Makers of power recliners and lift chairs need a slider-type linear actuator: a carriage that runs along a track and moves the chair's linkage while someone sits in it. It must be brisk when lightly loaded and stay put under load with the power off. We build furniture drives on our own lines, and can pay for tooling if it keeps the unit cheap.

The unit works inside upholstery at 10 to 40 °C, among lint and cloth. Upright M6 bolts hold it: one pair 51 mm apart, and a second pair 62 mm apart, 507 mm further on, on seats 8 mm higher. Two linkage plates, 26 mm high and 88 mm apart, each take two 6.3 mm thread-forming screws, 21 mm apart and 35.5 mm above the first pair's seats. The middle of these screws travels from 135 to 453 mm from the first bolt pair.

A 28 V adapter, limited to 6 A, connects by a DIN 41529 plug at the second pair. The five-pin handset lead leaves at the first pair. No cable may run loose beside the linkage.

| Target | Value |
|---|---|
| Travel | 318 mm |
| Push and pull | 800 N |
| Speed | 55 mm/s at light load, 43 mm/s at 800 N |
| Holding, unpowered | 800 N, both ways |
| Duty | 2 min on, 18 min off |
| Overrun at either end, button held | 3 mm at most |
| Length without leads | 580 mm at most |
| Height above the first pair's seats | 95 mm at most |
| Room beside the line of travel | 135 mm on one side, at the first pair only; 55 mm elsewhere |
| Openings onto moving drive parts | 6.5 mm at most |
| Mass | 2.2 kg at most |
| Volume | 100,000 a year |
| Factory cost | €17, leads included |

# The design

## What 800 N does to the chair bolts

The linkage screws are level with the drive line, so 800 N along the track puts no tilt on the carriage. The reaction leaves through the first bolt pair, 35.5 mm lower. That makes 800 × 0.0355 = 28.4 N m, which the two bolt pairs can resist with 28.4 / 0.507 = 56 N up and down. The thrust bearing therefore belongs in a gearbox over the first pair. The far end needs only a light bracket.

## Where a 90 mm motor fits

A 55 mm brushed motor gives the power needed and is 90 mm long.

| Motor position | Result |
|---|---|
| In line behind the screw | about 610 mm long, over the 580 limit |
| Folded back beside the track | the carriage stops 59 mm from the gearbox, so the motor stands in the linkage's way |
| Folded back above the track | at least 25 + 55 + 35.5 = 116 mm high, over the 95 limit |
| Across the gearbox | reaches 122 mm to one side, within 135 |

The motor goes across, and a worm turns the corner.

## A fast screw with a brake, or a screw that locks

A single-start 14 mm screw with 4 mm lead would lock itself, but must turn at 825 rpm for 55 mm/s. With friction of 0.12 it is about 45% efficient. At 800 N and 43 mm/s (34 W out), that leaves 41 W of heat in a plastic nut.

Four starts give 16 mm lead, 205 rpm, about 73% and 13 W. I take the four-start screw and add a brake. The brake drags whenever the motor turns, 12 W at full load, but that heat goes into bronze and steel.

## From motor to carriage

- **Speed:** 3,900 rpm / 19 × 16 mm / 60 = 55 mm/s, at the motor's continuous 2 A.
- **Screw torque at 800 N:** 800 × 0.016 / (2π × 0.68) = 3.0 N m, rail friction included.
- **Motor torque:** 3.0 / (19 × 0.63) + 0.037 of brake drag = 0.29 N m. At 0.06 N m/A, with 0.3 A idle current, this takes 5.1 A.
- **Speed at that current:** with 1.7 Ω, (28 − 5.1 × 1.7) / 0.06 = 322 rad/s, or 43 mm/s.
- **Heating:** 5.1 A for a tenth of the time warms the motor like 5.1 × √0.1 = 1.6 A.

The wheel's pitch radius is 14.5 mm, so its teeth and the worm's thrust bearing carry 3.0 / 0.0145 = 207 N. A 608 bearing in the motor takes this both ways. A bronze bush in the cover holds the worm's tip, so the worm cannot bend away from the wheel. Acetal is the weaker side of the mesh, so its teeth are 0.3 mm thicker and the steel thread thinner.

A spring, 7.6 N/mm × 5.5 mm = 42 N, presses a keyed bronze ring on a collar of the motor's shaft. Its mean radius is 7.3 mm: 42 × 0.0073 × 0.12 = 0.037 N m. The motor's own drag adds 0.018. I estimate that 800 N drives the motor back with 0.027 N m when new and 0.043 when run in.

## Screw, nut and carriage

With the carriage at the far end, 424 mm of loaded screw stand free between saddle and nut. On its 9.5 mm root it buckles at π² × 210,000 × 400 / 424² = 4.6 kN. A 6200 ball bearing takes the thrust both ways, a saddle round the wheel's hub steadies the screw, and the far end runs free.

Nut and carriage are one acetal piece, which saves a part and a joint. Two webs reach the nut through the track's side slots. Its 30 mm of thread has about 505 mm² of flank, so 800 N presses with 1.6 MPa.

## A track that also carries the wiring

A folded steel channel could guide the carriage, but needs added screw blocks and cable clips. An aluminium extrusion brings three screw ports and a channel for a circuit board at no extra operation, so the cost aim decides for it. An aluminium strip closes the underside and leaves 5.5 mm slots for the webs.

The long board carries the supply from end to end, with a limit switch near each end of travel. A fin on the nut trips them. A tripped switch shorts the motor through a diode, and a second diode lets it back away. Six wires lead on to two keyed connectors above the worm, behind a rib that keeps them off the gears.

Should the far switch fail, two tongues on the bracket catch the carriage about 14 mm on. At the motor end the carriage would run about 59 mm on before it met the gearbox, which can force the linkage under a sitter. So the rail cap runs on round the rail by 59 − 14 = 45 mm, as a sleeve that meets the carriage's end face.

## Gearbox halves that hold everything

Zinc halves with the same walls would weigh about 0.58 kg against 0.12 in glass-filled nylon, and take the unit to 2.4 kg. Aluminium would pass on mass, but its bearing seats need machining. Nylon halves, split on the screw's axis, mould the seats for bearing, hub, rail cap and strain relief directly. Brass M6 inserts take the chair bolts.

| Piece | Material | Process | What it asks of the shape |
|---|---|---|---|
| Gearbox base, cover | PA6-GF30 | injection moulded | 2.5 mm walls, draft from the joint, a slide under the foot |
| Rail cap, end bracket | PA6-GF30 | injection moulded | pockets open toward the rail |
| Rail | aluminium 6063-T6 | extruded, sawn, anodised | constant section, ports open by a slit |
| Cover strip | aluminium 6063-T6 | extruded, sawn, anodised | even 1.8 mm wall |
| Carriage | acetal | injection moulded, thread cut | tunnel drafted from both ends |
| Lead screw | steel C45 | turned, journal ground, blackened | run-out behind the thread |
| Worm wheel | acetal | moulded blank, bore reamed, teeth hobbed | thin web and rim |
| Brake ring | sintered bronze | pressed, sintered | flat, one thickness |
| Brake spring | spring steel | coiled | closed ends |
| Switch board | FR4, 70 µm copper | etched, assembled | 9 mm wide |
| Latch | PA6 | injection moulded | cheeks that spring |

Bought: motor with worm and brake collar, rating label, bearing, shim, washer, bush, inserts, screws, switches, the board's diodes (not drawn), connectors, both leads with their moulded ends, and two cable clips for the box (not drawn).

## Assembly and service

1. Slide the board into the rail, then the carriage. Lead the wires through the rail cap and screw it on.
2. Press the wheel on the screw and add shim, bearing, washer and end screw. Wind the screw through the cap into the nut.
3. Slide in the strip, screw on the bracket, and snap in the supply lead.
4. Lay the track in the base. Drop in brake spring and ring, wind the worm into mesh through them, and fix the motor from inside.
5. Join the connectors, lay in the handset lead, and close the cover with seven screws.
6. Snap on the latch, and put two cable clips in the box.

Taking off the cover opens the gears, connectors and motor screws.

## Check against the brief

| Target | Verdict |
|---|---|
| Travel 318 mm | met between the switch points |
| 800 N push and pull | motor and screw met by calculation, at 5.1 A of the 6 A available and 0.8 of 4.6 kN; nut met in strength, at 1.6 MPa where acetal yields at about 60; to be tested: the feet, the wheel's press fit and the open rail's twist; to be worked out: the wheel's teeth, with about 25 MPa at the root and 0.25 × 322 × 0.37 = 30 W of heat in the mesh; missed by the 6200, which takes about a third of its static rating as thrust, plus part of the wheel's side load, where bearing makers advise a quarter at most for so small a bore: a stronger bearing must replace it |
| 55 and 43 mm/s | 55 met at light load, as the motor takes 0.9 A with only the brake's drag on it, and (28 − 0.9 × 1.7) / 0.06 = 441 rad/s give 59 mm/s; 43 comes out with no margin, before any voltage is lost in leads, board and switches, so it will be missed; the new brake named below doesn't drag, so that 0.25 / 0.06 + 0.3 = 4.5 A, within the motor's rating, give 45 mm/s and leave 1.1 V for those losses. This current runs along the board four times, 1.7 m in all, where 3 mm tracks of 35 µm copper would lose 4.5 × 0.0175 × 1.7 / (3 × 0.035) = 1.3 V, so they are 70 µm thick and lose 0.6 V; whether the other 0.5 V covers plugs, switches and the handset's cord, which also carries the current four times, is to be worked out, then tested |
| Holding 800 N | missed: 0.055 N m against an estimated 0.043 is too thin a margin for friction that changes with wear; it needs the new brake named below |
| Duty | average heating of the motor is 1.6 A equivalent against 2 A, a rating that its maker must still confirm for 40 °C inside upholstery; to be tested: full load at 5.1 A, just over the motor's 5 A rating for this duty until the new brake brings it to 4.5 A, and wear of nut and brake |
| 10 to 40 °C, lint and cloth | to be tested |
| Overrun 3 mm | to be tested; estimate 2 mm; to be tested too: the stops behind both switches, with the motor at the adapter's full 6 A; chair makers must say whether their linkage bears the 14 mm that these stops allow |
| Length 580 mm | met, 525 mm |
| Height 95 mm | met, 84 mm |
| Side room 135 and 55 mm | met, 122 and 45.5 mm |
| Openings 6.5 mm | 5.5 mm at rest. The strip is held only at its ends, and a finger pushing with 10 N bends it 10 × 397³ / (48 × 70,000 × 980) = 0.2 mm; with 0.4 mm of play in its seats that makes 6.1 mm. PVC, 25 times less stiff, would bend 4.8 mm and miss; to be tested |
| Mass 2.2 kg | 2.0 kg estimated, before the new brake and bearing; to be weighed |
| Bolts, linkage, connectors, no loose cable | met in size and place, except that both short leads hang free under the track until they are clipped to the chair, for which two clips come in each box; the plugs are rated at 5 A and carry 5.1 A at full load, and with the new brake's coil still 4.5 + 0.5 = 5.0 A, so their heating is to be tested |
| 100,000 a year | moulds and extrusions suit it; screw cutting time to be proved |
| €17 | not costed, which must be done with the new brake and bearing included; served by the one-piece carriage, the extruded rail and the moulded gearbox |

Weak spots, all still open:

- Holding depends on friction, and the margin shrinks as the gears run in. A sitter could sink, so the brake must be one that a spring closes and current opens, holding 2 × 0.043 = 0.086 N m alone. It costs more, its coil may take 0.5 A, and it must fit the 13 mm of side room left. Its make, its seat and the wiring of its coil are still to be worked out.
- The slots are unsealed, so lint can reach the grease. Lips along the slots or wipers on the nut have to be worked out.
- Cutting four starts over 438 mm is slow work for this volume, so rolling the thread should be looked into.

The model that follows doesn't have the new brake or the stronger bearing yet. Brake, strip and rail cap all protect people, so please order no tooling until brake and bearing are drawn and those three are tested.

design.py (build123d, millimetres) builds the pieces and their assembly, and ends with product, the parts list, where each made piece names the folder of its shop programs. Its other words: bodies: what moves as one, the first standing still; joins: how the copies of a body hold; joints: a tree, each at 0 in the pose drawn; holds_by: the pair that keeps a setting, or hand, or load; flexible: thin and springy; stops: copies that meet at the end of a range; couples: gears, screws, belts and cables; followers: pushed along until they touch; cables: drawn only; order: each copy with the way it comes from, and how far; show: about six seconds of the product at work; stands: false if it is held, hung or bolted down; mounted: what a wall, door or bench holds; part_of: the larger machine; carries: the load of its use; yearly: how many are made in a year; spec: the ratings, loads, sizes and flows of such a product; lead: screwed in along its way; aside: pushed off its place meanwhile; drives: what moves each axis; tools: tool points with their payload. Part 1 of 2:

FILE: design.py
"""Slider-type linear actuator for a power recliner: 28 V, 318 mm stroke, 55 mm/s at light load and 43 mm/s at its full 800 N."""

from functools import cache
from math import acos, atan, cos, degrees, hypot, pi, radians, sin, tan

from build123d import *


# Sizes are measured from the point where the screw's axis enters the gearbox:
# x along the screw, y toward the motor, z from the feet toward the rail.
AXIS_Z = 74.4  # the screw above the lowest point of the hanging leads
STROKE, THRUST, PEAK_THRUST, SPEED = 318, 800, 900, 55
DRAFT, FINE_DRAFT = 1, 0.6
WALL, RIB = 2.5, 2

# Rail and cover strip
RAIL_X0, RAIL_X1 = -451.5, 11.5
RAIL_L = RAIL_X1 - RAIL_X0
RAIL_HALF, RAIL_TOP, RAIL_BOTTOM, RAIL_R = 17.5, 20, 2.5, 4
RAIL_WALL, RAIL_ROOF = 1.8, 2
FLUTE_W, FLUTE_DEEP, FLUTE_PITCH = 2, 0.6, 4.5  # three flutes along the rail's back
PORT_Y, PORT_LOW, PORT_HIGH = 13.5, 5.5, 16
PORTS = [(-PORT_Y, PORT_LOW), (PORT_Y, PORT_LOW), (-PORT_Y, PORT_HIGH)]
PORT_D, PORT_SLIT, PORT_RING = 2.7, 1.4, 3.3  # screw ports for ST3.5
STRIP_TOP, STRIP_KNEE, STRIP_BOTTOM, STRIP_FLAT, STRIP_R = -3, -7.5, -13.3, 11.5, 4
STRIP_WALL, STRIP_LIP = 1.8, 4
STRIP_L = RAIL_L - 1.5  # room for both saw cuts
SEAT_GAP, TONGUE_Y = 0.3, 16  # pockets for rail and strip in cap and bracket

# Lead screw, ISO 2904 Tr 14 x 16 (P4): four starts, right hand
SCREW_D, SCREW_ROOT, PITCH, STARTS, FLANK = 14, 9.5, 4, 4, 15
LEAD = PITCH * STARTS
SCREW_FLANK_D = SCREW_D - PITCH / 2
SCREW_TIP_X = -430.5
THREAD_END_X, COLLAR_X, SEAT_X = 8, 18, 20
RELIEF_D, SEAT_D, KNURL_LEAD = 9.3, 13.08, 2  # the wheel's seat, knurled but for a lead at each end
NUT_BORE, NUT_MAJOR, NUT_PLAY, NUT_L = 10.5, 14.5, 0.3, 30

# Thrust bearing 6200, between a DIN 988 shim and an ISO 7093 washer under an ISO 7380 screw
BEARING_X, BEARING_BORE, BEARING_D, BEARING_W, BEARING_SPLIT, BEARING_SHIELD = 49.4, 10, 30, 9, 16.4, 23.6
SHIM_BORE, SHIM_D, SHIM_T = 10.1, 16, 1  # gives the inner ring the abutment that the bar is too thin for
JOURNAL_X, JOURNAL_D, JOURNAL_L = BEARING_X - SHIM_T, 10.005, 9.8  # ground to k5
END_SCREW_D, END_PITCH, END_SCREW_L, END_TAP, END_DRILL = 5, 0.8, 12, 13, 16
WASHER_BORE, WASHER_D, WASHER_T = 5.3, 15, 1.2

# Worm gear, 19 to 1. At 800 N the teeth carry 207 N: about 25 MPa at the root of one.
MODULE, TEETH, WORM_STARTS, HELIX, PRESSURE, PROFILE_SHIFT = 1.5, 19, 1, 10, 20, 0.6
WHEEL_PITCH_D = MODULE * TEETH / cos(radians(HELIX))
WORM_PITCH_D = MODULE * WORM_STARTS / sin(radians(HELIX))
WORM_LEAD = pi * MODULE * WORM_STARTS / cos(radians(HELIX))
WORM_BACKLASH, TOOTH_GAIN = 0.15, 0.3  # the acetal teeth are thicker by the gain, and the steel thread thinner
WHEEL_D, WHEEL_W, WHEEL_WEB, RIM_D, WHEEL_SHIFT = 33.7, 8, 2.4, 23.4, 0.7  # shifted off the worm's axis to clear two screw bosses
HUB_D, HUB_BORE, HUB_LEAD = 18, 13, 0.4
WORM_D, WORM_ROOT, WORM_HALF, WORM_ROOM = 11, 5.1, 9, 12
WORM_TIP_D, WORM_TIP_Y = 4.92, -18.5
BUSH_BORE, BUSH_D, BUSH_L, BUSH_Y = 5, 8, 6, 12  # ISO 2795 bush for the worm's tip

# Holding brake: a spring presses a ring, which is keyed in the base, on a collar of the motor's shaft
BRAKE_D, BRAKE_BORE, BRAKE_T, BRAKE_Y, COLLAR_T = 16.8, 12, 2, 27.5, 2
LUG_W, LUG_R, BRAKE_PLAY = 3, 12.2, 0.2
SPRING_D, SPRING_WIRE, SPRING_COILS, SPRING_FREE, SPRING_L = 16.5, 1.5, 2, 14, 8.5  # 42 N as fitted
SPRING_Y = BRAKE_Y - BRAKE_T - SPRING_L

# Gearbox
MOTOR_X, MOTOR_Z = 37.3, 19.7
CROWN_R, BOX_BOTTOM, SHOULDER, BOX_HALF = 28.6, -24.9, 31.3, 23.5
BOX_REAR = MOTOR_X + CROWN_R
BOX_CORNER, BOX_EDGE = 3, 1.5
FLOOR = BOX_HALF - WALL
FRONT_X, MID_X, REAR_X, STRADDLE = 7.5, 45.5, 62.3, 14.4
COVER_SCREWS = [(FRONT_X, 26.7), (FRONT_X, -20), (MOTOR_X, 41.8), *[(x, z) for x in (MID_X, REAR_X) for z in (STRADDLE, -STRADDLE)]]
HEAD_SEAT_D, HEAD_SEAT_DEEP, SEAT_MOUTH = 8.4, 3, 5.4
SEAT_PAD_D, SEAT_FLOOR = 11.2, 2  # pads inside the cover close the seats
OPEN_SEATS = {0: 90, 1: -90, 5: 0, 6: 0}  # cover screws whose seats run out at the edge, and which way
BOSS_D, COVER_HOLE, PILOT_D, SHORT_PILOT = 7.4, 4.4, 3.3, 14  # for ST3.9; one pilot ends short of the brake
DOWELS, DOWEL_D, DOWEL_L = [(3, 27.5), (3, -20.5)], 2.6, 3
GROOVE_X0, GROOVE_X1, KEEPER_LOW, KEEPER_HIGH = 11.2, 14.6, -11, 20.5  # groove for the cap's flange
SADDLE_X, SHELF_Z = 26, 28  # ribs round the gear chamber
SHOULDER_BORE, END_ROOM_D, BEARING_PLAY = 24, 16.5, 0.1
FOOT_X, FOOT_Y, FOOT_D, FOOT_TOP, FOOT_BOTTOM = 57.2, 25.5, 21, -20, -35.5
GUSSET_X, GUSSET_TOP, FOOT_WEB = 50.3, -12.3, 13
INSERT_D, INSERT_L, INSERT_HOLE_L, INSERT_BOSS_D = 8.1, 10, 11.5, 14  # M6 heat-set inserts for the chair's bolts

# Motor, 55 mm frame
MOTOR_Y, MOTOR_D, CAN_L = 32, 55, 80
CAP_CONE, CAP_BOSS_D, CAP_BOSS_L, TIE_R = 4, 15, 10, 21
SPIGOT_D, SPIGOT_L, SHAFT_D, SHIELD_T = 22, 2, 8, 8.5
THRUST_D, THRUST_W, THRUST_Z, THRUST_SPLIT, THRUST_LIP = 22, 7, -7.5, 12, 18  # a 608 in the end shield takes the worm's 207 N both ways
MOTOR_BOLT_R, MOTOR_BOLT_ANGLE, MOTOR_SCREW_L = 17, 15, 16
MOTOR_BOLTS = [(MOTOR_X + r * cos(radians(MOTOR_BOLT_ANGLE)), MOTOR_Z + r * sin(radians(MOTOR_BOLT_ANGLE))) for r in (-MOTOR_BOLT_R, MOTOR_BOLT_R)]
LEADS_X, LEADS_Z, LEADS_W, LEADS_H = 45.3, 35.7, 7.4, 5.4  # where the motor's leads come out, and the window that passes their plug
LABEL_L, LABEL_FROM, LABEL_ARC, LABEL_T = 60, 85, 70, 0.1

# Rail cap
CAP_HALF, CAP_TOP, CAP_BOTTOM, CAP_R = 19.7, 23, -15.5, 6
CAP_PLATE, FLANGE_HALF, FLANGE_RISE, FLANGE_R, CAP_BORE = 2.8, 20.8, 2.5, 10, 16
WINDOW_W, WINDOW_H, WINDOW_R, WINDOW_Y, WINDOW_Z = 14.5, 8.2, 1, 2.6, 13.9  # passes the sockets on the board's wires, the wide one first
RAIL_SCREW_L, RAIL_SCREW_HOLE = 16, 3.9
CAP_REACH, REACH_DRAFT, REACH_GAP = 45, 0.3, 0.45  # the collar runs on round the rail as a sleeve, the carriage's end stop

# End bracket
BRACKET_X, BRACKET_L, BRACKET_HALF, BRACKET_TOP, BRACKET_R = -442.5, 14.5, 20.2, 22.4, 5
FLARE_Z, LEDGE_Z, LEDGE_Y, STEP_Z = 2, -9, 35, -13
LEG_IN, LEG_OUT, LEG_BOTTOM, ARCH_Z, ARCH_R = 24, 38, -27.5, -17, 8
LEG_Y = (LEG_IN + LEG_OUT) / 2
LEG_HOLE_L, LEG_CORE_D, LEG_CORE_L = 12.5, 4.4, 15.5  # an insert's hole ends a wall short of the leg's step, and a thinner core runs on
RECESS_DEEP = 3  # sinks the screw heads
STOP_L, STOP_IN, STOP_OUT, STOP_GAP = 11.5, 11, 16.6, 0.4  # a tongue runs on into each side slot, as the carriage's end stop
STOP_POCKETS, STOP_POCKET_DEEP = [(0.4, 2.2, -1, 1.1), (3.2, 7.2, -1.6, 1.1), (8.2, 10.4, -1, 1.1)], 2.5  # from and to along the tongue, and in height

# Carriage
CARRIAGE_X, CARRIAGE_L, WING_Y, WING_Z = -397, 40, 44, 15.4
LIP, LIP_Z, SLANT_Y, SLANT_Z = 1.5, 13.2, 37, -3.6
BRIDGE_Z, SPINE_Z, RIDGE_Z, RIDGE_FLAT, RIDGE_FOOT, RIDGES = 23.3, 24.5, 25.2, 9, 40, 5
BOSSES = [(-9.5, 14.4), (11.5, 10.4)]  # place along the rail, diameter
LINK_HOLE, LINK_HOLE_L, MID_RIB_X, STAR_RIB = 5.5, 23.5, 1.4, 1.5  # holes for the linkage's ST6.3 screws
SLIDE_GAP, WEB_T, SLEEVE_D, END_POCKET = 0.45, 3.6, 18.4, 4
CAM_BACK, CAM_LOW, CAM_HIGH, CAM_TOP, CAM_FLAT, CAM_FOOT = -7.1, -6.1, -3.2, 15.5, 11, 19  # holds a limit switch over for 28 mm; the shorted motor stops in 2

# Switch board and limit switches
BOARD_L, BOARD_W, BOARD_T, BOARD_Y, BOARD_Z = RAIL_L - 0.8, 9, 1.6, 13, 13.4
BOARD_X = (RAIL_X0 + RAIL_X1) / 2
BOARD_PLAY, BOARD_LIP = 0.2, 1
SWITCH_Y = BOARD_Y - BOARD_T
SWITCH_L, SWITCH_W, SWITCH_H, SWITCH_PITCH, PIN_D, PIN_HOLE = 20, 6.4, 10, 8.1, 1, 1.3  # subminiature size
PIVOT_X, PIVOT_H, PIVOT_D = -8, 10.9, 1.2  # the lever's hinge on the switch
LEVER_L, LEVER_W, LEVER_T, ROLLER_R, ROLLER_UP = 16, 3.6, 0.3, 1.6, 1.2
LEVER_FREE, LEVER_TRIP = 12, 6.7  # degrees from lying flat: at rest, and where the contact changes over
PIVOT_Y, RAMP = SWITCH_Y - PIVOT_H, atan((CAM_HIGH - CAM_LOW) / (CAM_FOOT - CAM_FLAT))
ROLLER = Vector(LEVER_L, ROLLER_UP).rotate(Axis.Z, LEVER_TRIP)
TRIP_AT = CAM_FLAT + (ROLLER_R / cos(RAMP) - (PIVOT_Y - ROLLER.Y - CAM_HIGH)) / tan(RAMP)  # from the carriage's middle to a roller that trips
SWITCH_XS = [x - ROLLER.X - PIVOT_X for x in (CARRIAGE_X - TRIP_AT, CARRIAGE_X + STROKE + TRIP_AT)]
WAY_PITCH, PAD_HOLE = 3, 1.1  # of all connectors and wire pads
SUPPLY_PADS = [-443 + k * WAY_PITCH for k in range(2)]
HARNESS_PADS = [-8 + k * WAY_PITCH for k in range(6)]
HEADER_X, HEADER_L, HEADER_W, HEADER_H = -448.5, 10, 6.6, 7.6  # the supply's socket on the board

# Leads and connectors
WIRE_D, PLUG_LEAD_D, SOCKET_LEAD_D = 1.5, 3.8, 4.4
GROMMET_Y, GROMMET_NECK, GROMMET_BARB, GROMMET_D, GROMMET_L = 7.4, 6.8, 0.5, 9.4, 8
NOSE_W, NOSE_H, NOSE_L = 5.6, 3.4, 5  # its keyed plug, which passes the neck's hole
RELIEF_AT, RELIEF_ANGLE, RELIEF_BODY, RELIEF_L = (57.3, 40.1), 12, 7.4, 9.6
RELIEF_RIB, RELIEF_NECK, RELIEF_INNER = -7, 5.6, -9.5  # along the relief from the crown's skin
COUPLER_X, COUPLER_L, COUPLER_H, COUPLER_WALL, COUPLER_GRIP = 23, 10, 5.4, 0.8, 4
COUPLER_Z = SHELF_Z + RIB + 4.2
HANDSET_WAYS, MOTOR_WAYS = 4, 2
HANDSET_W, MOTOR_W = (ways * WAY_PITCH + 2 * COUPLER_WALL for ways in (HANDSET_WAYS, MOTOR_WAYS))
HANDSET_Y, MOTOR_PLUG_Y = -MOTOR_W / 2, HANDSET_W / 2  # side by side, in one notch
PLUG_AT, PLUG_TILT, PLUG_D, PLUG_L, PLUG_TAIL_D, PLUG_TAIL_L = (-341.5, 0, -53), 2, 16, 26.3, 11.3, 13
PLUG_PEG_D, PLUG_PEG_L, PLUG_PEG_X = 4.6, 1.9, 9.5
BLADE_W, BLADE_T, BLADE_L, ROUND_PIN_D, PIN_PITCH = 4.5, 1.5, 8.7, 1.5, 7  # DIN 41529
SOCKET_AT, SOCKET_TILT, SOCKET_ROLL = (-37, 0, -59.2), 9, 20
SOCKET_FRONT, SOCKET_BACK, SOCKET_W, SOCKET_H, SOCKET_TOP, SOCKET_DROP = -17, 11.3, 15.6, 16, 5.8, 1
SOCKET_TAIL_L, SOCKET_TAIL_D, PEG_D = 19, 9.5, 5
SHELL_D, SHELL_BORE, KEY_W, CONTACT_R, CONTACT_D, CONTACT_L = 13.6, 11.8, 2.6, 3.5, 1.6, 9  # takes a DIN 41524 plug
LATCH_L, LATCH_HALF, LATCH_T, LATCH_TOP, LATCH_R = 39.5, 9.7, 1.6, 9.4, 5
LATCH_EAR_D, LATCH_ROOF_X, LATCH_SIDE_TOP, NOTCH_X, NOTCH_W, NOTCH_TOP = 12.6, -9.5, 3.6, -27.3, 8.4, 3.6
LATCH_OPEN, REST_L, REST_W = 122, 5, 1.2  # how far the latch swings, and the rib on which it rests
DETENT_AT, DETENT_D, DETENT_CATCH = (-12.4, -3.4), 2.7, 0.65  # a hole in each cheek snaps over a pip of the socket; it lifts with 5 to 8 N
BRIDGE_X0, BRIDGE_X1, BRIDGE_R = -31.5, -21.5, 3  # the hood's shoulders are fuller over its notches

ON_FLOOR = (Align.CENTER, Align.CENTER, Align.MIN)
HANGING = (Align.CENTER, Align.CENTER, Align.MAX)


def slope(length, angle=FINE_DRAFT):
    """What a face draws in over that length."""
    return length * tan(radians(angle))


def drafted(sketch, depth, angle, plane=Plane.XY):
    """The sketch as a solid that stands on the plane and narrows by the draft angle."""
    prisms = []
    for face in sketch.faces():
        with BuildPart() as prism:
            extrude(face, amount=depth, dir=(0, 0, 1))
            draft(prism.faces().filter_by(Plane.XY, reverse=True), Plane.XY, angle)
        prisms.append(prism.solid().moved(plane.location))
    return Part(prisms)


def softened(sketch, radius):
    """The sketch with its pointed corners rounded, so that the steel which forms it has no knife edges."""
    with BuildSketch() as area:
        for face in sketch.faces():
            add(Face(face.outer_wire().offset_2d(-radius).offset_2d(radius)))
    return area.sketch


def patch(u0, u1, v0, v1, radius=0):
    """A rectangle given by its sides."""
    with BuildSketch() as area:
        with Locations(((u0 + u1) / 2, (v0 + v1) / 2)):
            if radius:
                RectangleRounded(abs(u1 - u0), abs(v1 - v0), radius)
            else:
                Rectangle(abs(u1 - u0), abs(v1 - v0))
    return area.sketch


def outline(*corners):
    """A polygon; a third number rounds its corner."""
    with BuildSketch() as area:
        Polygon(*[c[:2] for c in corners], align=None)
        for u, v, radius in (c for c in corners if len(c) == 3):
            fillet(area.vertices().sort_by_distance((u, v, 0))[0], radius)
    return area.sketch


def both_sides(*corners):
    """An outline that is symmetric about the upright axis, from the corners of its right half."""
    return outline(*corners, *[(-c[0], *c[1:]) for c in reversed(corners) if c[0]])


def turned(*corners, axis=Axis.Z):
    """A solid of revolution from (radius, place along the axis) corners."""
    plane = Plane(origin=axis.position, x_dir=Plane(axis.position, z_dir=axis.direction).x_dir, z_dir=axis.direction)
    with BuildPart() as body:
        with BuildSketch(Plane.XZ):
            add(outline(*corners))
        revolve(axis=Axis.Z)
    return body.part.moved(plane.location)


def groove_width(d, flank_d, width, flank):
    """The width at diameter d of a thread groove that is so wide at its flank diameter."""
    return width + (d - flank_d) * tan(radians(flank))


def groove_turn(d0, w0, d1, w1, lead):
    """One right-hand turn of a thread groove about Z, from +X at z = 0."""
    with BuildPart() as turn:
        with BuildLine() as path:
            Helix(lead, lead, d0 / 2)
        with BuildSketch(Plane.XZ):
            Polygon((d0 / 2, -w0 / 2), (d1 / 2, -w1 / 2), (d1 / 2, w1 / 2), (d0 / 2, w0 / 2), align=None)
        sweep(path=path.line, is_frenet=True)
    return turn.part


def toward_tip(x):
    """A plane across the track that faces the screw's free end."""
    return Plane(origin=(x, 0, 0), x_dir=(0, -1, 0), z_dir=(-1, 0, 0))


# ---------------------------------------------------------------- rail and strip
def rail_outline(gap=0):
    return both_sides((RAIL_HALF + gap, RAIL_BOTTOM - gap, 0.6), (RAIL_HALF + gap, RAIL_TOP + gap, RAIL_R + gap))


def strip_outline(gap=0):
    knee = gap * tan(pi / 8)
    return both_sides((STRIP_FLAT + knee, STRIP_BOTTOM - gap, STRIP_R + gap), (RAIL_HALF + gap, STRIP_KNEE - knee, STRIP_R + gap), (RAIL_HALF + gap, STRIP_TOP + gap, 0.6))


def track_seat(gap=SEAT_GAP):
    """The pocket that takes rail and strip; a tongue stays in each side slot and keeps them apart."""
    with BuildSketch() as seat:
        add(rail_outline(gap))
        add(strip_outline(gap))
        add(patch(-TONGUE_Y, TONGUE_Y, STRIP_TOP - 1, RAIL_BOTTOM + 1))
    return seat.sketch


def rail_section():
    side, roof, ring = RAIL_HALF - RAIL_WALL, RAIL_TOP - RAIL_ROOF, PORT_Y - PORT_RING
    low, high = BOARD_Z - BOARD_W / 2, BOARD_Z + BOARD_W / 2
    with BuildSketch() as section:
        add(rail_outline())
        room = outline(
            (-ring, 0), (ring, 0), (ring, low + BOARD_LIP, 0.4), (side, low + BOARD_LIP, 0.6), (side, high - BOARD_LIP, 1.5), (ring, high - BOARD_LIP, 0.4),
            (ring, roof, 0.4), (-ring, roof, 1), (-ring, PORT_HIGH - PORT_RING, 2.2), (-side, PORT_HIGH - PORT_RING, 1.5),
            (-side, PORT_LOW + PORT_RING, 1.5), (-ring, PORT_LOW + PORT_RING, 2))
        add(room, mode=Mode.SUBTRACT)
        # channel for the switch board
        add(patch(BOARD_Y - BOARD_T - BOARD_PLAY, BOARD_Y + BOARD_PLAY, low - BOARD_PLAY, high + BOARD_PLAY, 0.2), mode=Mode.SUBTRACT)
        for y, z in PORTS:
            with Locations((y, z)):
                Circle(PORT_D / 2, mode=Mode.SUBTRACT)
            inward = -PORT_RING - 1 if y > 0 else PORT_RING + 1
            add(patch(y, y + inward, z - PORT_SLIT / 2, z + PORT_SLIT / 2), mode=Mode.SUBTRACT)
        with Locations((0, RAIL_TOP)), GridLocations(FLUTE_PITCH, 0, 3, 1):
            RectangleRounded(FLUTE_W, 2 * FLUTE_DEEP, 0.4, mode=Mode.SUBTRACT)
    return section.sketch


def make_rail():
    with BuildPart() as rail:
        with BuildSketch(Plane.YZ):
            add(rail_section())
        extrude(amount=RAIL_L)
    return rail.part


def strip_section():
    knee, side, lip = STRIP_WALL * tan(pi / 8), RAIL_HALF - STRIP_WALL, RAIL_HALF - STRIP_LIP
    with BuildSketch() as section:
        add(strip_outline())
        add(both_sides((STRIP_FLAT - knee, STRIP_BOTTOM + STRIP_WALL, STRIP_R - STRIP_WALL), (side, STRIP_KNEE + knee, STRIP_R - STRIP_WALL),
                       (side, STRIP_TOP - STRIP_WALL, 0.8), (lip, STRIP_TOP - STRIP_WALL, 0.6), (lip, 0)), mode=Mode.SUBTRACT)
    return section.sketch


def make_cover_strip():
    with BuildPart() as strip:
        with BuildSketch(Plane.YZ):
            add(strip_section())
        extrude(amount=STRIP_L)
    return strip.part


# ---------------------------------------------------------------- screw, wheel and worm
def on_screw(x):
    """The distance of a place from the screw's free tip."""
    return x - SCREW_TIP_X


def make_lead_screw():
    """Along Z from the free tip."""
    thread, collar, seat, journal = (on_screw(x) for x in (THREAD_END_X, COLLAR_X, SEAT_X, JOURNAL_X))
    end, r, run = journal + JOURNAL_L, SCREW_D / 2, (SCREW_D - RELIEF_D) / 2
    groove = groove_turn(*[v for d in (SCREW_ROOT, SCREW_D + 0.4) for v in (d, groove_width(d, SCREW_FLANK_D, PITCH / 2, FLANK))], LEAD)
    with BuildPart() as screw:
        add(turned((0, 0), (r - run, 0), (r, run), (r, thread), (0, thread)))
        with Locations(*[(0, 0, k * PITCH) for k in range(-STARTS, int(thread / PITCH) + 1)]):
            add(groove, mode=Mode.SUBTRACT)
        # the seat's knurl is drawn plain
        add(turned((0, thread), (RELIEF_D / 2, thread), (RELIEF_D / 2, collar), (r, collar), (r, seat), (SEAT_D / 2, seat), (SEAT_D / 2, journal - 0.3),
                   (SEAT_D / 2 - 0.3, journal), (JOURNAL_D / 2, journal), (JOURNAL_D / 2, end - 0.5), (JOURNAL_D / 2 - 0.5, end), (0, end)))
        # tapped for the end screw
        drill = (END_SCREW_D - END_PITCH) / 2
        add(turned((0, end), (0, end - END_DRILL - drill / tan(radians(59))), (drill, end - END_DRILL), (drill, end - END_TAP),
                   (END_SCREW_D / 2, end - END_TAP), (END_SCREW_D / 2, end)), mode=Mode.SUBTRACT)
    return screw.part


WHEEL_X = MOTOR_X - WHEEL_SHIFT
WHEEL_FRONT, WHEEL_REAR = SEAT_X - WHEEL_X, JOURNAL_X - WHEEL_X - 0.1


def wheel_blank():
    """Without its bore; along Z from the middle of the teeth, the long hub toward -Z."""
    half, tip, web, rim, hub = WHEEL_W / 2, WHEEL_D / 2, WHEEL_WEB / 2, RIM_D / 2, HUB_D / 2
    with BuildPart() as blank:
        add(turned((0, WHEEL_FRONT), (hub + slope(WHEEL_FRONT), WHEEL_FRONT, 0.5), (hub, -web, 0.8), (rim - 0.1, -web, 0.5), (rim, -half),
                   (tip - slope(WHEEL_W), -half), (tip, half), (rim, half), (rim - 0.1, web, 0.5), (hub, web, 0.8), (hub - slope(WHEEL_REAR), WHEEL_REAR, 0.5), (0, WHEEL_REAR)))
    return blank.part


def tooth_gap():
    """An involute gap on +X, in the plane of the wheel."""
    pitch = WHEEL_PITCH_D / 2
    base = pitch / hypot(1, tan(radians(PRESSURE)) / cos(radians(HELIX)))
    involute = lambda r: tan(acos(min(base / r, 1))) - acos(min(base / r, 1))
    root, past = pitch + (PROFILE_SHIFT - 1.25) * MODULE, WHEEL_D / 2 + 0.3
    thicker = (2 * PROFILE_SHIFT * MODULE * tan(radians(PRESSURE)) + TOOTH_GAIN) / cos(radians(HELIX))
    foot = root + MODULE / 4  # where the flank leaves the rounded root
    radii = [foot + (past - foot) * k / 5 for k in range(6)]
    flank = [Vector(r, 0).rotate(Axis.Z, degrees(pi / TEETH / 2 - thicker / WHEEL_PITCH_D + involute(r) - involute(pitch))) for r in radii]
    other = [Vector(p.X, -p.Y) for p in flank]
    with BuildSketch() as gap:
        with BuildLine():
            Spline(*flank)
            Spline(*other)
            ThreePointArc(flank[0], (root, 0), other[0])
            Line(flank[-1], other[-1])
        make_face()
    return gap.face()


def make_worm_wheel():
    length = WHEEL_W + 1
    twist = degrees(length * tan(radians(HELIX)) / (WHEEL_PITCH_D / 2))
    start = Location((0, 0, -length / 2), (0, 0, -twist / length / 2))  # a gap crosses +X at the front face
    gap = Solid.extrude_linear_with_rotation(start * tooth_gap(), (0, 0, 0), (0, 0, length), twist)
    with BuildPart() as wheel:
        add(wheel_blank())
        # reamed straight, to grip the screw's knurl all along
        r = HUB_BORE / 2
        add(turned((0, WHEEL_FRONT), (r + HUB_LEAD, WHEEL_FRONT), (r, WHEEL_FRONT + HUB_LEAD), (r, WHEEL_REAR), (0, WHEEL_REAR)), mode=Mode.SUBTRACT)
        with PolarLocations(0, TEETH):
            add(gap, mode=Mode.SUBTRACT)
    return wheel.part


def worm_groove_width(d):
    return groove_width(d, WORM_PITCH_D, WORM_LEAD / WORM_STARTS / 2 + TOOTH_GAIN + WORM_BACKLASH, PRESSURE)


def make_worm():
    """The outer end of the motor's shaft, with its tip journal, the rolled worm and the brake's collar; along Z from the mesh, the motor at +Z."""
    r, shaft, tip, pitch = WORM_D / 2, SHAFT_D / 2, WORM_TIP_D / 2, WORM_LEAD / WORM_STARTS
    groove = groove_turn(*[v for d in (WORM_ROOT, WORM_D + 0.4) for v in (d, worm_groove_width(d))], WORM_LEAD)
    turns = int(WORM_HALF / pitch) + 2
    with BuildPart() as worm:
        add(turned((0, -WORM_HALF), (shaft, -WORM_HALF), (r, -WORM_HALF + r - shaft), (r, WORM_HALF - r + shaft), (shaft - 0.2, WORM_HALF), (0, WORM_HALF)))
        with Locations(*[(0, 0, k * pitch) for k in range(-turns, turns)]):
            add(groove, mode=Mode.SUBTRACT)
        add(turned((0, WORM_TIP_Y), (tip - 0.8, WORM_TIP_Y), (tip, WORM_TIP_Y + 0.8), (tip, -WORM_HALF), (0, -WORM_HALF)))
        add(turned((0, WORM_HALF), (shaft, WORM_HALF), (shaft, BRAKE_Y), (BRAKE_D / 2, BRAKE_Y), (BRAKE_D / 2, BRAKE_Y + COLLAR_T), (0, BRAKE_Y + COLLAR_T)))
    return worm.part


# ---------------------------------------------------------------- holding brake
def brake_outline(gap=0):
    """A disc with two lugs."""
    with BuildSketch() as shape:
        Circle(BRAKE_D / 2 + gap)
        RectangleRounded(2 * (LUG_R + gap), LUG_W + 2 * gap, 0.6)
        fillet([corner for corner in shape.vertices() if abs(corner.X) < BRAKE_D / 2 + gap], 0.5)
    return shape.sketch


def make_brake_ring():
    with BuildPart() as friction:
        with BuildSketch():
            add(brake_outline())
            Circle(BRAKE_BORE / 2, mode=Mode.SUBTRACT)
        extrude(amount=BRAKE_T)
    return friction.part


def make_brake_spring():
    return ring(SPRING_D - 2 * SPRING_WIRE, SPRING_D, SPRING_L)


# ---------------------------------------------------------------- gearbox
# Both halves are built on their joint face, XY, with the outside toward +Z; X runs along the screw and Y toward the crown.
SCREW_AXIS = Axis.X
UNDER_FOOT = Plane((0, FOOT_BOTTOM, 0), x_dir=(1, 0, 0), z_dir=(0, 1, 0))
RELIEF_PLACE = Location((*RELIEF_AT, 0), (0, 0, RELIEF_ANGLE))


def gearbox_outline(inset=0):
    with BuildSketch() as shape:
        add(outline((inset, BOX_BOTTOM + inset, BOX_CORNER - inset / 2), (BOX_REAR - inset, BOX_BOTTOM + inset, BOX_CORNER - inset / 2),
                    (BOX_REAR - inset, MOTOR_Z), (MOTOR_X, SHOULDER - inset), (inset, SHOULDER - inset, BOX_CORNER - inset / 2)))
        with BuildSketch():
            with Locations((MOTOR_X, MOTOR_Z)):
                Circle(CROWN_R - inset)
            add(patch(0, 2 * MOTOR_X, MOTOR_Z, MOTOR_Z + 2 * CROWN_R), mode=Mode.INTERSECT)
        fillet(shape.vertices().sort_by_distance((MOTOR_X - CROWN_R + 2 * inset + 2, SHOULDER - inset, 0))[0], 1.5)
    return shape.sketch


@cache
def gearbox_skin():
    """The outside that both halves share, without the foot."""
    with BuildPart() as skin:
        add(drafted(gearbox_outline(), BOX_HALF, DRAFT))
        fillet(skin.faces().sort_by(Axis.Z)[-1].edges(), BOX_EDGE)
    return skin.part


def gearbox_foot():
    """A round boss on a web, under a pad that runs back to the joint face."""
    r, lean = FOOT_D / 2, slope(FOOT_Y)
    with BuildSketch() as plan:
        with Locations((FOOT_X, FOOT_Y)):
            Circle(r)
        add(patch(FOOT_X - FOOT_WEB / 2, FOOT_X + FOOT_WEB / 2, -1, FOOT_Y))
    with BuildPart() as foot:
        with BuildSketch(Plane.XZ.offset(-BOX_BOTTOM)):
            add(outline((FOOT_X - r - lean, 0), (FOOT_X + r + lean, 0), (FOOT_X + r, FOOT_Y), (FOOT_X - r, FOOT_Y)))
            with Locations((FOOT_X, FOOT_Y)):
                Circle(r)
        extrude(amount=FOOT_D, dir=(0, 1, 0))
        with BuildSketch(Plane.ZY):
            add(outline((0, BOX_BOTTOM), (FOOT_Y + r, BOX_BOTTOM), (FOOT_Y + r, FOOT_TOP), (0, FOOT_TOP + slope(FOOT_Y + r))))
        extrude(amount=2 * BOX_REAR, dir=(1, 0, 0), mode=Mode.INTERSECT)
        add(drafted(plan.sketch, BOX_BOTTOM - FOOT_BOTTOM, DRAFT, Plane.XZ.offset(-BOX_BOTTOM)))
        split(bisect_by=Plane.XY)
    return foot.part


def gearbox_rooms():
    """The pockets between the ribs and bosses, at the joint face."""
    thrust, back = BEARING_X + 0.3, BEARING_X + BEARING_W - 0.3  # the seat is sunk square into both ribs
    with BuildSketch() as rooms:
        add(gearbox_outline(WALL))
        with BuildSketch(mode=Mode.SUBTRACT):
            add(patch(0, GROOVE_X0, BOX_BOTTOM, SHOULDER))  # round the rail cap
            add(patch(GROOVE_X1, GROOVE_X1 + RIB, BOX_BOTTOM, KEEPER_LOW))  # keepers behind its flange
            add(patch(GROOVE_X1, GROOVE_X1 + RIB, KEEPER_HIGH, MOTOR_Z + CROWN_R))
            add(patch(0, GROOVE_X1, SHOULDER - WALL - 0.2, MOTOR_Z + CROWN_R))
            add(patch(SADDLE_X, SADDLE_X + RIB, BOX_BOTTOM, MOTOR_Z + CROWN_R))  # saddle, and wall between wires and gears
            add(patch(SADDLE_X, thrust, SHELF_Z, SHELF_Z + RIB))  # shelf over the worm
            add(patch(thrust - WALL, thrust, BOX_BOTTOM, SHELF_Z + RIB))  # thrust ribs either side of the bearing
            add(patch(back, back + WALL, -STRADDLE, STRADDLE))
            for z in (-BEARING_D / 2 - 0.7, 0, BEARING_D / 2 + 0.7):  # cradle
                add(patch(thrust, BOX_REAR, z - WALL / 2, z + WALL / 2))
            with Locations(RELIEF_PLACE):  # grips the strain relief
                add(patch(RELIEF_RIB - RIB / 2, RELIEF_RIB + RIB / 2, -5.5, 10))
            with Locations(*COVER_SCREWS[2:]):
                Circle(BOSS_D / 2)
            x, z = COVER_SCREWS[2]
            add(patch(x - BOSS_D / 2, x + BOSS_D / 2, z, z + BOSS_D))
            for x, z in COVER_SCREWS[3:]:
                add(patch(x, x + BOSS_D / 2, z - BOSS_D / 2, z + BOSS_D / 2))
        with Locations((MOTOR_X, MOTOR_Z)):  # the boss beside the worm is hollowed to clear it
            Circle(WORM_ROOM / 2 + slope(FLOOR))
    return softened(rooms.sketch, 0.8)


def cap_outline(gap=0, lean=0, radius=CAP_R):
    """The rail cap's collar, across the track."""
    top, bottom, y = CAP_TOP + gap, CAP_BOTTOM - gap, CAP_HALF + gap
    return both_sides((0, bottom - lean), (y, bottom, radius + gap), (y, top, radius + gap), (0, top + lean))


def insert_hole(depth):
    """The insert's catalogue hole: straight, with a lead-in."""
    r = INSERT_D / 2
    return turned((0, 0), (r + 0.3, 0), (r, 0.3), (r, INSERT_L), (r - slope(depth - INSERT_L, 3), depth), (0, depth))


def foot_cores():
    """What the slide under the foot forms: the insert's hole, and the pockets round it that keep the walls even."""
    with BuildSketch() as pockets:
        with Locations((FOOT_X, -FOOT_Y)):
            Circle(FOOT_D / 2 - RIB + 0.3)
            Circle(INSERT_BOSS_D / 2, mode=Mode.SUBTRACT)
            for angle in (45, -45):
                Rectangle(FOOT_D, RIB, rotation=angle, mode=Mode.SUBTRACT)
    with BuildPart() as cores:
        outermost, *others = pockets.faces().sort_by(Axis.Y)
        add(drafted(Sketch(others), BOX_BOTTOM - FOOT_BOTTOM, DRAFT, UNDER_FOOT))
        add(drafted(outermost, FOOT_TOP - FOOT_BOTTOM - 1, DRAFT, UNDER_FOOT))
        with Locations(UNDER_FOOT * Location((FOOT_X, -FOOT_Y, 0))):
            add(insert_hole(INSERT_HOLE_L))
    return cores.part


def web_core():
    """Hollows the foot's web from the joint face."""
    half = FOOT_WEB / 2 - WALL
    return drafted(patch(FOOT_X - half, FOOT_X + half, FOOT_BOTTOM + WALL, BOX_BOTTOM - 0.3, 1), FOOT_Y - FOOT_D / 2, DRAFT)


def gusset_core(rear):
    """Hollows the gusset from inside, as far back as a screw's counterbore allows."""
    return drafted(patch(GUSSET_X + WALL, rear, BOX_BOTTOM + WALL + 0.4, -STRADDLE - BOSS_D / 2 - 0.2, 1), FOOT_Y + 2 - FLOOR, DRAFT, Plane.XY.offset(FLOOR))


def gusset():
    """The ramp from a foot up to the face of its half."""
    reach = FOOT_Y + FOOT_D / 2
    with BuildPart() as ramp:
        with BuildSketch(Plane.ZY.offset(-GUSSET_X)):
            Polygon((FLOOR, FOOT_TOP - 1), (reach, FOOT_TOP - 1), (reach, FOOT_TOP), (BOX_HALF, GUSSET_TOP), (FLOOR, GUSSET_TOP), align=None)
        extrude(amount=FOOT_D, dir=(1, 0, 0))
        with BuildSketch(Plane.XZ.offset(-FOOT_TOP + 1)):
            with Locations((FOOT_X, FOOT_Y)):
                Circle(FOOT_D / 2)
            rear = BOX_REAR - BOX_EDGE
            add(outline((GUSSET_X, FLOOR), (rear, FLOOR), (rear - slope(reach - FLOOR, 3), reach), (GUSSET_X + slope(reach - FLOOR, 3), reach)), mode=Mode.INTERSECT)
        extrude(amount=FOOT_D, dir=(0, 1, 0), mode=Mode.INTERSECT)
    return ramp.part


@cache
def gearbox_half():
    """What cover and base have in common."""
    with BuildPart() as half:
        add(gearbox_skin())
        add(gearbox_foot())
        add(gusset())
        # pockets and cores
        add(drafted(gearbox_rooms(), FLOOR, FINE_DRAFT), mode=Mode.SUBTRACT)
        add([foot_cores(), web_core()], mode=Mode.SUBTRACT)
        # mouth for the rail cap; behind the front wall its corners are cored out
        for start, radius in ((-1, CAP_R), (RIB, RAIL_R)):
            with BuildSketch(Plane.ZY.offset(-start)):
                add(cap_outline(0.1, slope(CAP_HALF), radius))
            extrude(amount=GROOVE_X0 + 1 - start, dir=(1, 0, 0), mode=Mode.SUBTRACT)
        # saddle for the wheel's hub, seat for the bearing, room for the end screw
        saddle, shoulder, rear = HUB_D / 2 + 0.05, SHOULDER_BORE / 2, BEARING_X + BEARING_W + RIB + 1
        front, past = BEARING_X - BEARING_PLAY, BEARING_X + BEARING_W + BEARING_PLAY
        add(turned((0, SADDLE_X - 1), (saddle, SADDLE_X - 1), (saddle, SADDLE_X + RIB + 1), (0, SADDLE_X + RIB + 1), axis=SCREW_AXIS), mode=Mode.SUBTRACT)
        add(turned((0, MID_X + 1), (saddle + 1, MID_X + 1), (saddle + 1, front - 1.6), (shoulder, front - 0.5), (shoulder, front), (BEARING_D / 2, front), (BEARING_D / 2, past),
                   (shoulder, past), (END_ROOM_D / 2, rear), (END_ROOM_D / 2 - 1, BOX_REAR - WALL - 0.3), (0, BOX_REAR - WALL - 0.3), axis=SCREW_AXIS), mode=Mode.SUBTRACT)
        # notch for the two couplers
        add(drafted(patch(SADDLE_X - 1, SADDLE_X + RIB + 1, COUPLER_Z - COUPLER_H / 2 - 0.15, COUPLER_Z + COUPLER_H / 2 + 0.15), (HANDSET_W + MOTOR_W) / 2 + 0.1, FINE_DRAFT), mode=Mode.SUBTRACT)
        # half of the strain relief's bore
        with Locations(RELIEF_PLACE):
            add(turned((0, RELIEF_RIB - RIB), (RELIEF_NECK / 2, RELIEF_RIB - RIB), (RELIEF_NECK / 2, RELIEF_RIB + RIB / 2 + 0.1), (RELIEF_BODY / 2, RELIEF_RIB + RIB / 2 + 0.1),
                       (RELIEF_BODY / 2, 4), (0, 4), axis=Axis.X), mode=Mode.SUBTRACT)
    return half.part


def head_seats():
    """Counterbores for the seven cover screws."""
    r, reach = HEAD_SEAT_D / 2, FOOT_D
    with BuildPart() as seats:
        with Locations(*[(x, z, BOX_HALF - HEAD_SEAT_DEEP) for x, z in COVER_SCREWS]):
            Cone(r, r + slope(reach), reach, align=ON_FLOOR)
        with Locations(*[Location((*COVER_SCREWS[k], BOX_HALF - HEAD_SEAT_DEEP), (0, 0, angle)) for k, angle in OPEN_SEATS.items()]):
            add(drafted(patch(0, r + 2, -SEAT_MOUTH / 2, SEAT_MOUTH / 2), reach, -FINE_DRAFT))
    return seats.part


def seat_pads():
    """The seats are deeper than the wall is thick: a pad under each keeps the cover closed."""
    low = BOX_HALF - HEAD_SEAT_DEEP - SEAT_FLOOR
    with BuildPart() as pads:
        with Locations(*[(x, z, low) for x, z in COVER_SCREWS]):
            Cone(SEAT_PAD_D / 2, SEAT_PAD_D / 2 + slope(FLOOR - low, DRAFT), FLOOR - low, align=ON_FLOOR)
        with BuildSketch():
            add(gearbox_outline(WALL / 2))
        extrude(amount=FLOOR, mode=Mode.INTERSECT)
    return pads.part


def make_gearbox_cover():
    with BuildPart() as cover:
        add(gearbox_half())
        add(seat_pads())
        # seat for the bush in which the worm's tip runs
        with Locations((MOTOR_X, MOTOR_Z, BUSH_Y)):
            boss, seat, deep = BUSH_D / 2 + WALL, BUSH_D / 2 - 0.04, FLOOR - BUSH_Y
            Cone(boss, boss + slope(deep, DRAFT), deep, align=ON_FLOOR)
            add(turned((0, 0), (seat + 0.4, 0), (seat, 0.6), (seat, BUSH_L), (seat - 0.9, BUSH_L), (seat - 1, deep), (0, deep)), mode=Mode.SUBTRACT)
        with Locations(*COVER_SCREWS):
            Cone(COVER_HOLE / 2 + 0.1, COVER_HOLE / 2 - 0.12, BOX_HALF - HEAD_SEAT_DEEP, align=ON_FLOOR, mode=Mode.SUBTRACT)
        add([head_seats(), gusset_core(FOOT_X)], mode=Mode.SUBTRACT)
        with Locations(*DOWELS):
            Cone(DOWEL_D / 2 + 0.08, DOWEL_D / 2 - 0.12, 6 * DOWEL_L, align=ON_FLOOR, mode=Mode.SUBTRACT)
    return cover.part


ON_MOTOR = Location((MOTOR_X, MOTOR_Z, 0), (0, 0, MOTOR_BOLT_ANGLE))


def motor_seat():
    """A ring on the base's back, with a hub for the motor's spigot and two screw bosses; the motor hides its inside."""
    rise, start = MOTOR_Y - BOX_HALF, BOX_HALF - BOX_EDGE
    r = CROWN_R - slope(BOX_HALF, DRAFT)
    with BuildSketch() as pockets:
        with Locations(ON_MOTOR):
            Circle(r - WALL)
            Circle(SPIGOT_D / 2 + WALL, mode=Mode.SUBTRACT)
            Rectangle(2 * r, RIB, mode=Mode.SUBTRACT)
            Rectangle(RIB, 2 * r, mode=Mode.SUBTRACT)
            SlotCenterToCenter(2 * MOTOR_BOLT_R, BOSS_D + 1.6, mode=Mode.SUBTRACT)
    with BuildPart() as seat:
        with Locations((MOTOR_X, MOTOR_Z, start)):
            Cone(r - 0.1, r - 0.1 - slope(MOTOR_Y - start, DRAFT), MOTOR_Y - start, align=ON_FLOOR)
        add(drafted(mirror(pockets.sketch, Plane.XZ, mode=Mode.PRIVATE), rise, DRAFT, Plane((0, 0, MOTOR_Y), x_dir=(1, 0, 0), z_dir=(0, 0, -1))), mode=Mode.SUBTRACT)
        # the brake's well stands into the gear chamber
        with Locations(ON_MOTOR):
            well, low = BRAKE_D / 2 + BRAKE_PLAY + RIB, SPRING_Y - RIB
            add(turned((0, low), (well - 1, low), (well, low + 1), (well + slope(start - low, DRAFT), start), (0, start)))
    return seat.part


def motor_holes():
    """Spigot bore, the brake's well with slots for two lugs, screw holes and the window for the motor's plug."""
    spigot, step, well, slots = SPIGOT_D / 2 + 0.03, MOTOR_Y - SPIGOT_L - 0.3, BRAKE_D / 2 + BRAKE_PLAY, BRAKE_Y - BRAKE_T - 1
    with BuildPart() as holes:
        with Locations(ON_MOTOR):
            add(turned((0, SPRING_Y - RIB), (WORM_ROOM / 2 - 0.1, SPRING_Y - RIB), (WORM_ROOM / 2, SPRING_Y), (well - 0.15, SPRING_Y), (well - 0.05, slots), (well - 0.05, step),
                       (spigot, step), (spigot, MOTOR_Y - 0.5), (spigot + 0.5, MOTOR_Y), (0, MOTOR_Y)))
            add(drafted(brake_outline(BRAKE_PLAY), MOTOR_Y - slots, -FINE_DRAFT, Plane.XY.offset(slots)))
        with Locations(*[(x, z, FLOOR) for x, z in MOTOR_BOLTS]):
            Cone(2.2, 2.2 + slope(MOTOR_Y - FLOOR), MOTOR_Y - FLOOR, align=ON_FLOOR)
        with BuildSketch(Plane.XY.offset(FLOOR)):
            with Locations((LEADS_X, LEADS_Z)):
                RectangleRounded(LEADS_W, LEADS_H, 1)
        extrude(amount=WALL)
    return holes.part


def make_gearbox_base():
    with BuildPart() as base:
        add(gearbox_half())
        add(motor_seat())
        add([motor_holes(), gusset_core(REAR_X)], mode=Mode.SUBTRACT)
        for place in COVER_SCREWS:
            deep = SHORT_PILOT if place == (MID_X, STRADDLE) else FLOOR - 1
            with Locations(place):
                add(turned((0, 0), (PILOT_D / 2 + 0.5, 0), (PILOT_D / 2 + 0.05, 1), (PILOT_D / 2 + 0.05 - slope(deep - 1), deep), (0, deep)), mode=Mode.SUBTRACT)
        with Locations(*DOWELS):
            add(turned((0, 0), (0, -DOWEL_L), (DOWEL_D / 2 - 0.4, -DOWEL_L), (DOWEL_D / 2 - slope(DOWEL_L), 0.4 - DOWEL_L), (DOWEL_D / 2, 0)))
        mirror(about=Plane.XY, mode=Mode.REPLACE)
    return base.part


# ---------------------------------------------------------------- rail cap and end bracket
def make_rail_cap():
    """Takes rail and strip, and hangs by its flange in both gearbox halves; its sleeve stops the carriage, should a limit switch fail."""
    length = RAIL_X1 + CAP_REACH
    with BuildSketch() as corners:  # cut off the sleeve beside the strip's bevels, to keep its wall even
        add(outline((11.9, -16), (21, -16), (21, -7)))
        mirror(about=Plane.YZ)
    with BuildPart() as cap:
        add(drafted(cap_outline(), length, REACH_DRAFT, toward_tip(RAIL_X1)))
        add(drafted(patch(-FLANGE_HALF, FLANGE_HALF, CAP_BOTTOM - FLANGE_RISE, CAP_TOP + FLANGE_RISE, FLANGE_R), CAP_PLATE, DRAFT, Plane.YZ.offset(RAIL_X1)))
        add(drafted(track_seat(REACH_GAP), length, REACH_DRAFT, Plane.YZ.offset(-CAP_REACH)), mode=Mode.SUBTRACT)
        chamfer(cap.faces().sort_by(Axis.X)[0].inner_wires()[0].edges(), 0.3)
        add(drafted(corners.sketch, CAP_REACH + 1, -REACH_DRAFT, toward_tip(0)), mode=Mode.SUBTRACT)
        with BuildSketch(Plane.YZ.offset(RAIL_X1)):
            Circle(CAP_BORE / 2)
            with Locations(*PORTS):
                Circle(RAIL_SCREW_HOLE / 2)
            with Locations((WINDOW_Y, WINDOW_Z)):
                RectangleRounded(WINDOW_W, WINDOW_H, WINDOW_R)
        extrude(amount=CAP_PLATE, mode=Mode.SUBTRACT)
    return cap.part

def bracket_outline():
    """A head that flares into two legs either side of an arch."""
    flare = FLARE_Z - LEDGE_Z
    with BuildSketch() as shape:
        add(both_sides((LEG_IN, ARCH_Z, ARCH_R), (LEG_IN, LEG_BOTTOM, 0.8), (LEG_OUT, LEG_BOTTOM, 0.8), (LEG_OUT, STEP_Z, 0.8), (LEDGE_Y, STEP_Z, 0.5),
                       (LEDGE_Y, LEDGE_Z, 0.8), (BRACKET_HALF, LEDGE_Z, flare), (BRACKET_HALF, BRACKET_TOP, BRACKET_R)))
    return shape.sketch


def bracket_recess():
    # sinks the screw heads and cores the haunches, from the outer face
    side, top = BRACKET_HALF - WALL, BRACKET_TOP - WALL
    outer = Plane.YZ.offset(-BRACKET_L)
    with BuildSketch() as haunches:
        add(outline((15, -14.5, 0.8), (22, -15.5, 1), (25, -19, 0.8), (25, -11.5, 1), (21, -8.8, 0.8)))
        mirror(about=Plane.YZ)
    with BuildPart() as recess:
        add(drafted(both_sides((STRIP_FLAT - 1, STRIP_BOTTOM + 1, 2), (side, STRIP_KNEE + 1, 2), (side, top + 0.2, RAIL_R)), RECESS_DEEP, DRAFT, outer))
        add(drafted(haunches.sketch, BRACKET_L - WALL, DRAFT, outer))
    return recess.part


def leg_holes():
    with BuildPart() as holes:
        with Locations(*[(-BRACKET_L / 2, y, LEG_BOTTOM) for y in (LEG_Y, -LEG_Y)]):
            add(insert_hole(LEG_HOLE_L))
            Cone(LEG_CORE_D / 2 + slope(LEG_CORE_L, DRAFT), LEG_CORE_D / 2, LEG_CORE_L, align=ON_FLOOR)
    return holes.part


def end_stops():
    """Two tongues that meet the carriage's webs, should a limit switch fail; pockets core them from the outside."""
    deep = BRACKET_X - RAIL_X0
    with BuildPart() as stops:
        add(drafted(patch(STOP_IN, STOP_OUT, STRIP_TOP + STOP_GAP, RAIL_BOTTOM - STOP_GAP, 0.5), deep + STOP_L, FINE_DRAFT, Plane.YZ.offset(-deep)))
        with BuildSketch(Plane.XZ.offset(-STOP_OUT)):
            for pocket in STOP_POCKETS:
                add(patch(*pocket, 0.3))
        extrude(amount=STOP_POCKET_DEEP, mode=Mode.SUBTRACT)
        mirror(about=Plane.XZ)
    return stops.part


def make_end_bracket():
    """From its open face toward -X."""
    deep = BRACKET_X - RAIL_X0
    with BuildPart() as bracket:
        add(drafted(bracket_outline(), BRACKET_L, DRAFT, toward_tip(0)))
        chamfer(bracket.faces().sort_by(Axis.X)[0].edges(), 0.3)
        add(drafted(track_seat(), deep, FINE_DRAFT, toward_tip(0)), mode=Mode.SUBTRACT)
        chamfer(bracket.faces().sort_by(Axis.X)[-1].inner_wires()[0].edges(), 0.3)
        add(end_stops())
        add(bracket_recess(), mode=Mode.SUBTRACT)
        with BuildSketch(Plane.YZ.offset(-deep)):
            with Locations(*PORTS):
                Circle(RAIL_SCREW_HOLE / 2)
            with Locations((GROMMET_Y, BOARD_Z)):
                Circle(GROMMET_NECK / 2)
        extrude(amount=-BRACKET_L, mode=Mode.SUBTRACT)
        add(leg_holes(), mode=Mode.SUBTRACT)
    return bracket.part


# ---------------------------------------------------------------- carriage
def wing_pockets():
    """The star of ribs round each linkage boss, on the wing's face."""
    half, top = CARRIAGE_L / 2 - RIB, LIP_Z
    cells = [(-half, MID_RIB_X - STAR_RIB / 2), (MID_RIB_X + STAR_RIB / 2, half)]
    with BuildSketch() as pockets:
        for (x0, x1), (x, d) in zip(cells, BOSSES):
            add(patch(x0, x1, -top, top))
            with BuildSketch(mode=Mode.SUBTRACT):
                with Locations((x, 0)):
                    Circle(d / 2)
                    Rectangle(RIB, 2 * top)
                add(patch(x0, x, -RIB / 2, RIB / 2) if x - x0 - d / 2 > RIB else patch(x0, x, -d / 4, d / 4))
                add(patch(x, x1, -RIB / 2, RIB / 2) if x1 - x - d / 2 > RIB else patch(x, x1, -d / 4, d / 4))
                for corner in [Vector(u, v) for u in (x0, x1) for v in (top, -top)]:
                    way = corner - Vector(x, 0)
                    with Locations((x, 0)):
                        Rectangle(way.length + 1, STAR_RIB, rotation=Vector(1, 0).get_signed_angle(way, Vector(0, 0, 1)), align=(Align.MIN, Align.CENTER))
    return softened(pockets.sketch, 0.8)


def tunnel_section():
    """The way for rail and strip through the carriage, at its end faces; the nut sleeve hangs between them on two webs."""
    side, web = RAIL_HALF + SLIDE_GAP, RAIL_BOTTOM - SLIDE_GAP
    with BuildSketch() as tunnel:
        add(both_sides((side, web, 0.6), (side, RAIL_TOP + SLIDE_GAP, RAIL_R + SLIDE_GAP)))
        add(both_sides((SLANT_Y, -2 * WING_Z), (SLANT_Y, -WING_Z - 0.3), (side + 0.3, SLANT_Z, 1), (side + 0.3, web - WEB_T, 0.6)))
        Circle(SLEEVE_D / 2 - slope(CARRIAGE_L / 2), mode=Mode.SUBTRACT)
    return tunnel.sketch


def carriage_tunnel(past=0):
    """The tunnel, narrowest in the middle; past runs it on beyond both end faces."""
    reach = CARRIAGE_L / 2 + 1
    with BuildPart() as tunnel:
        add(drafted(tunnel_section(), reach, FINE_DRAFT, toward_tip(reach)))
        if past:
            extrude(tunnel.faces().group_by(Axis.X)[-1], amount=past)
        mirror(about=Plane.YZ)
    return tunnel.part


def switch_ramp():
    # a fin on the nut sleeve presses a limit switch at each end of the stroke
    foot = SLEEVE_D / 4
    with BuildPart() as ramp:
        with BuildSketch(Plane.XY.offset(foot)):
            add(both_sides((0, CAM_BACK - slope(CAM_FOOT)), (CAM_FOOT, CAM_BACK), (CAM_FOOT, CAM_LOW), (CAM_FLAT, CAM_HIGH), (0, CAM_HIGH + slope(CAM_FLAT))))
        extrude(amount=CAM_TOP)
        with BuildSketch(Plane.XZ):
            add(both_sides((CAM_FOOT + 1, 0), (CAM_FOOT + 1, CAM_TOP), (0, CAM_TOP + slope(CAM_FOOT + 1))))
        extrude(amount=SLEEVE_D, both=True, mode=Mode.INTERSECT)
    return ramp.part


def end_pockets(past=0):
    # they core out the end wall where it meets the large bosses
    start, side = -CARRIAGE_L / 2 - 1, RAIL_HALF + SLIDE_GAP + RIB
    with BuildPart() as pockets:
        add(drafted(patch(side, WING_Y - WALL, -RIB, RIB, 1.5), END_POCKET + 1, DRAFT, Plane.YZ.offset(start)))
        if past:
            extrude(pockets.faces().sort_by(Axis.X)[0], amount=past)
        mirror(about=Plane.XZ)
    return pockets.part


@cache
def carriage_blank():
    """The moulding, from its middle on the screw's axis."""
    half, out, side = CARRIAGE_L / 2, WING_Y + LIP, RAIL_HALF + SLIDE_GAP + RIB
    face = Plane((0, -WING_Y, 0), x_dir=(1, 0, 0), z_dir=(0, 1, 0))  # on it, up is -z
    root = WING_Z + slope(out - side)
    pitch = (CARRIAGE_L - RIB) / (RIDGES - 1)
    with BuildPart() as wrap:
        with BuildSketch(Plane.YZ):
            add(both_sides((0, -WING_Z - slope(out)), (out, -WING_Z), (out, WING_Z), (side, root, 0.8), (side, BRIDGE_Z - slope(side), RAIL_R + RIB),
                           (RIB / 2, BRIDGE_Z), (RIB / 2, SPINE_Z), (0, SPINE_Z + slope(RIB / 2))))
        extrude(amount=CARRIAGE_L, both=True)
    with BuildPart() as ridges:
        with BuildSketch(Plane.YZ):
            add(both_sides((RIDGE_FOOT, WING_Z - 1), (RIDGE_FOOT, WING_Z), (RIDGE_FLAT, RIDGE_Z, 12), (0, RIDGE_Z + slope(RIDGE_FLAT))))
        extrude(amount=CARRIAGE_L, both=True)
        with BuildSketch() as blades:
            with GridLocations(pitch, 0, RIDGES, 1):
                Rectangle(RIB + 2 * slope(WING_Y), 3 * RIDGE_Z)
        add(drafted(blades.sketch, out, FINE_DRAFT, Plane.XZ), mode=Mode.INTERSECT)
    with BuildPart() as pockets:
        add(drafted(wing_pockets(), WING_Y - side, FINE_DRAFT, face))
        with BuildSketch(Plane.YZ):
            add(outline((-out, WING_Z), (-out, -WING_Z), (-SLANT_Y - 2.8, -WING_Z), (-side, SLANT_Z + 1), (-side, WING_Z)))
        extrude(amount=CARRIAGE_L, both=True, mode=Mode.INTERSECT)
    with BuildPart() as carriage:
        add(drafted(patch(-half - slope(WING_Y), half + slope(WING_Y), -2 * RIDGE_Z, 2 * RIDGE_Z), out, FINE_DRAFT, Plane.XZ))
        add(wrap.part, mode=Mode.INTERSECT)
        add(ridges.part)
        # the linkage plate lies between two lips
        with BuildSketch(face):
            Rectangle(2 * CARRIAGE_L, 2 * LIP_Z + 0.4)
        extrude(amount=-LIP, mode=Mode.SUBTRACT)
        add(pockets.part, mode=Mode.SUBTRACT)
        with Locations(*[face * Location((x, 0, 0)) for x, _ in BOSSES]):
            Cone(LINK_HOLE / 2, LINK_HOLE / 2 - slope(LINK_HOLE_L), LINK_HOLE_L, align=ON_FLOOR, mode=Mode.SUBTRACT)
        mirror(about=Plane.XZ)
        add([carriage_tunnel(), end_pockets()], mode=Mode.SUBTRACT)
        add(switch_ramp())
        # core hole for the thread, with a lead-in at each end
        end, nut, mouth = half + 1, NUT_L / 2, NUT_MAJOR / 2 + 0.15
        add(turned((0, -end), (mouth + 0.1, -end), (mouth, -nut), (NUT_BORE / 2, -nut), (NUT_BORE / 2, nut), (mouth, nut), (mouth + 0.1, end), (0, end), axis=Axis.X), mode=Mode.SUBTRACT)
    return carriage.part


def nut_groove_width(d):
    return groove_width(d, SCREW_FLANK_D, PITCH / 2 + NUT_PLAY, -FLANK)


NUT_PHASE = (PITCH / 2 - on_screw(CARRIAGE_X)) % PITCH  # where a groove of the nut crosses -Z


def make_carriage():
    groove = groove_turn(*[v for d in (NUT_BORE - 0.4, NUT_MAJOR) for v in (d, nut_groove_width(d))], LEAD)
    turns = int(NUT_L / 2 / PITCH) + 1
    with BuildPart() as carriage:
        add(carriage_blank())
        with Locations(*[Location((NUT_PHASE + k * PITCH, 0, 0), (0, 90, 0)) for k in range(-turns - STARTS, turns)]):
            add(groove, mode=Mode.SUBTRACT)
    return carriage.part


# ---------------------------------------------------------------- switch board
def make_switch_board():
    """From its middle; the switches stand on +Z. Its tracks, 3 mm wide in 70 µm copper, are not drawn."""
    with BuildPart() as board:
        with BuildSketch():
            Rectangle(BOARD_L, BOARD_W)
            with Locations(*[(x - BOARD_X, 0) for x in SWITCH_XS]), GridLocations(SWITCH_PITCH, 0, 3, 1):
                Circle(PIN_HOLE / 2, mode=Mode.SUBTRACT)
            with Locations(*[(x - BOARD_X, 0) for x in SUPPLY_PADS + HARNESS_PADS]):
                Circle(PAD_HOLE / 2, mode=Mode.SUBTRACT)
        extrude(amount=BOARD_T)
    return board.part
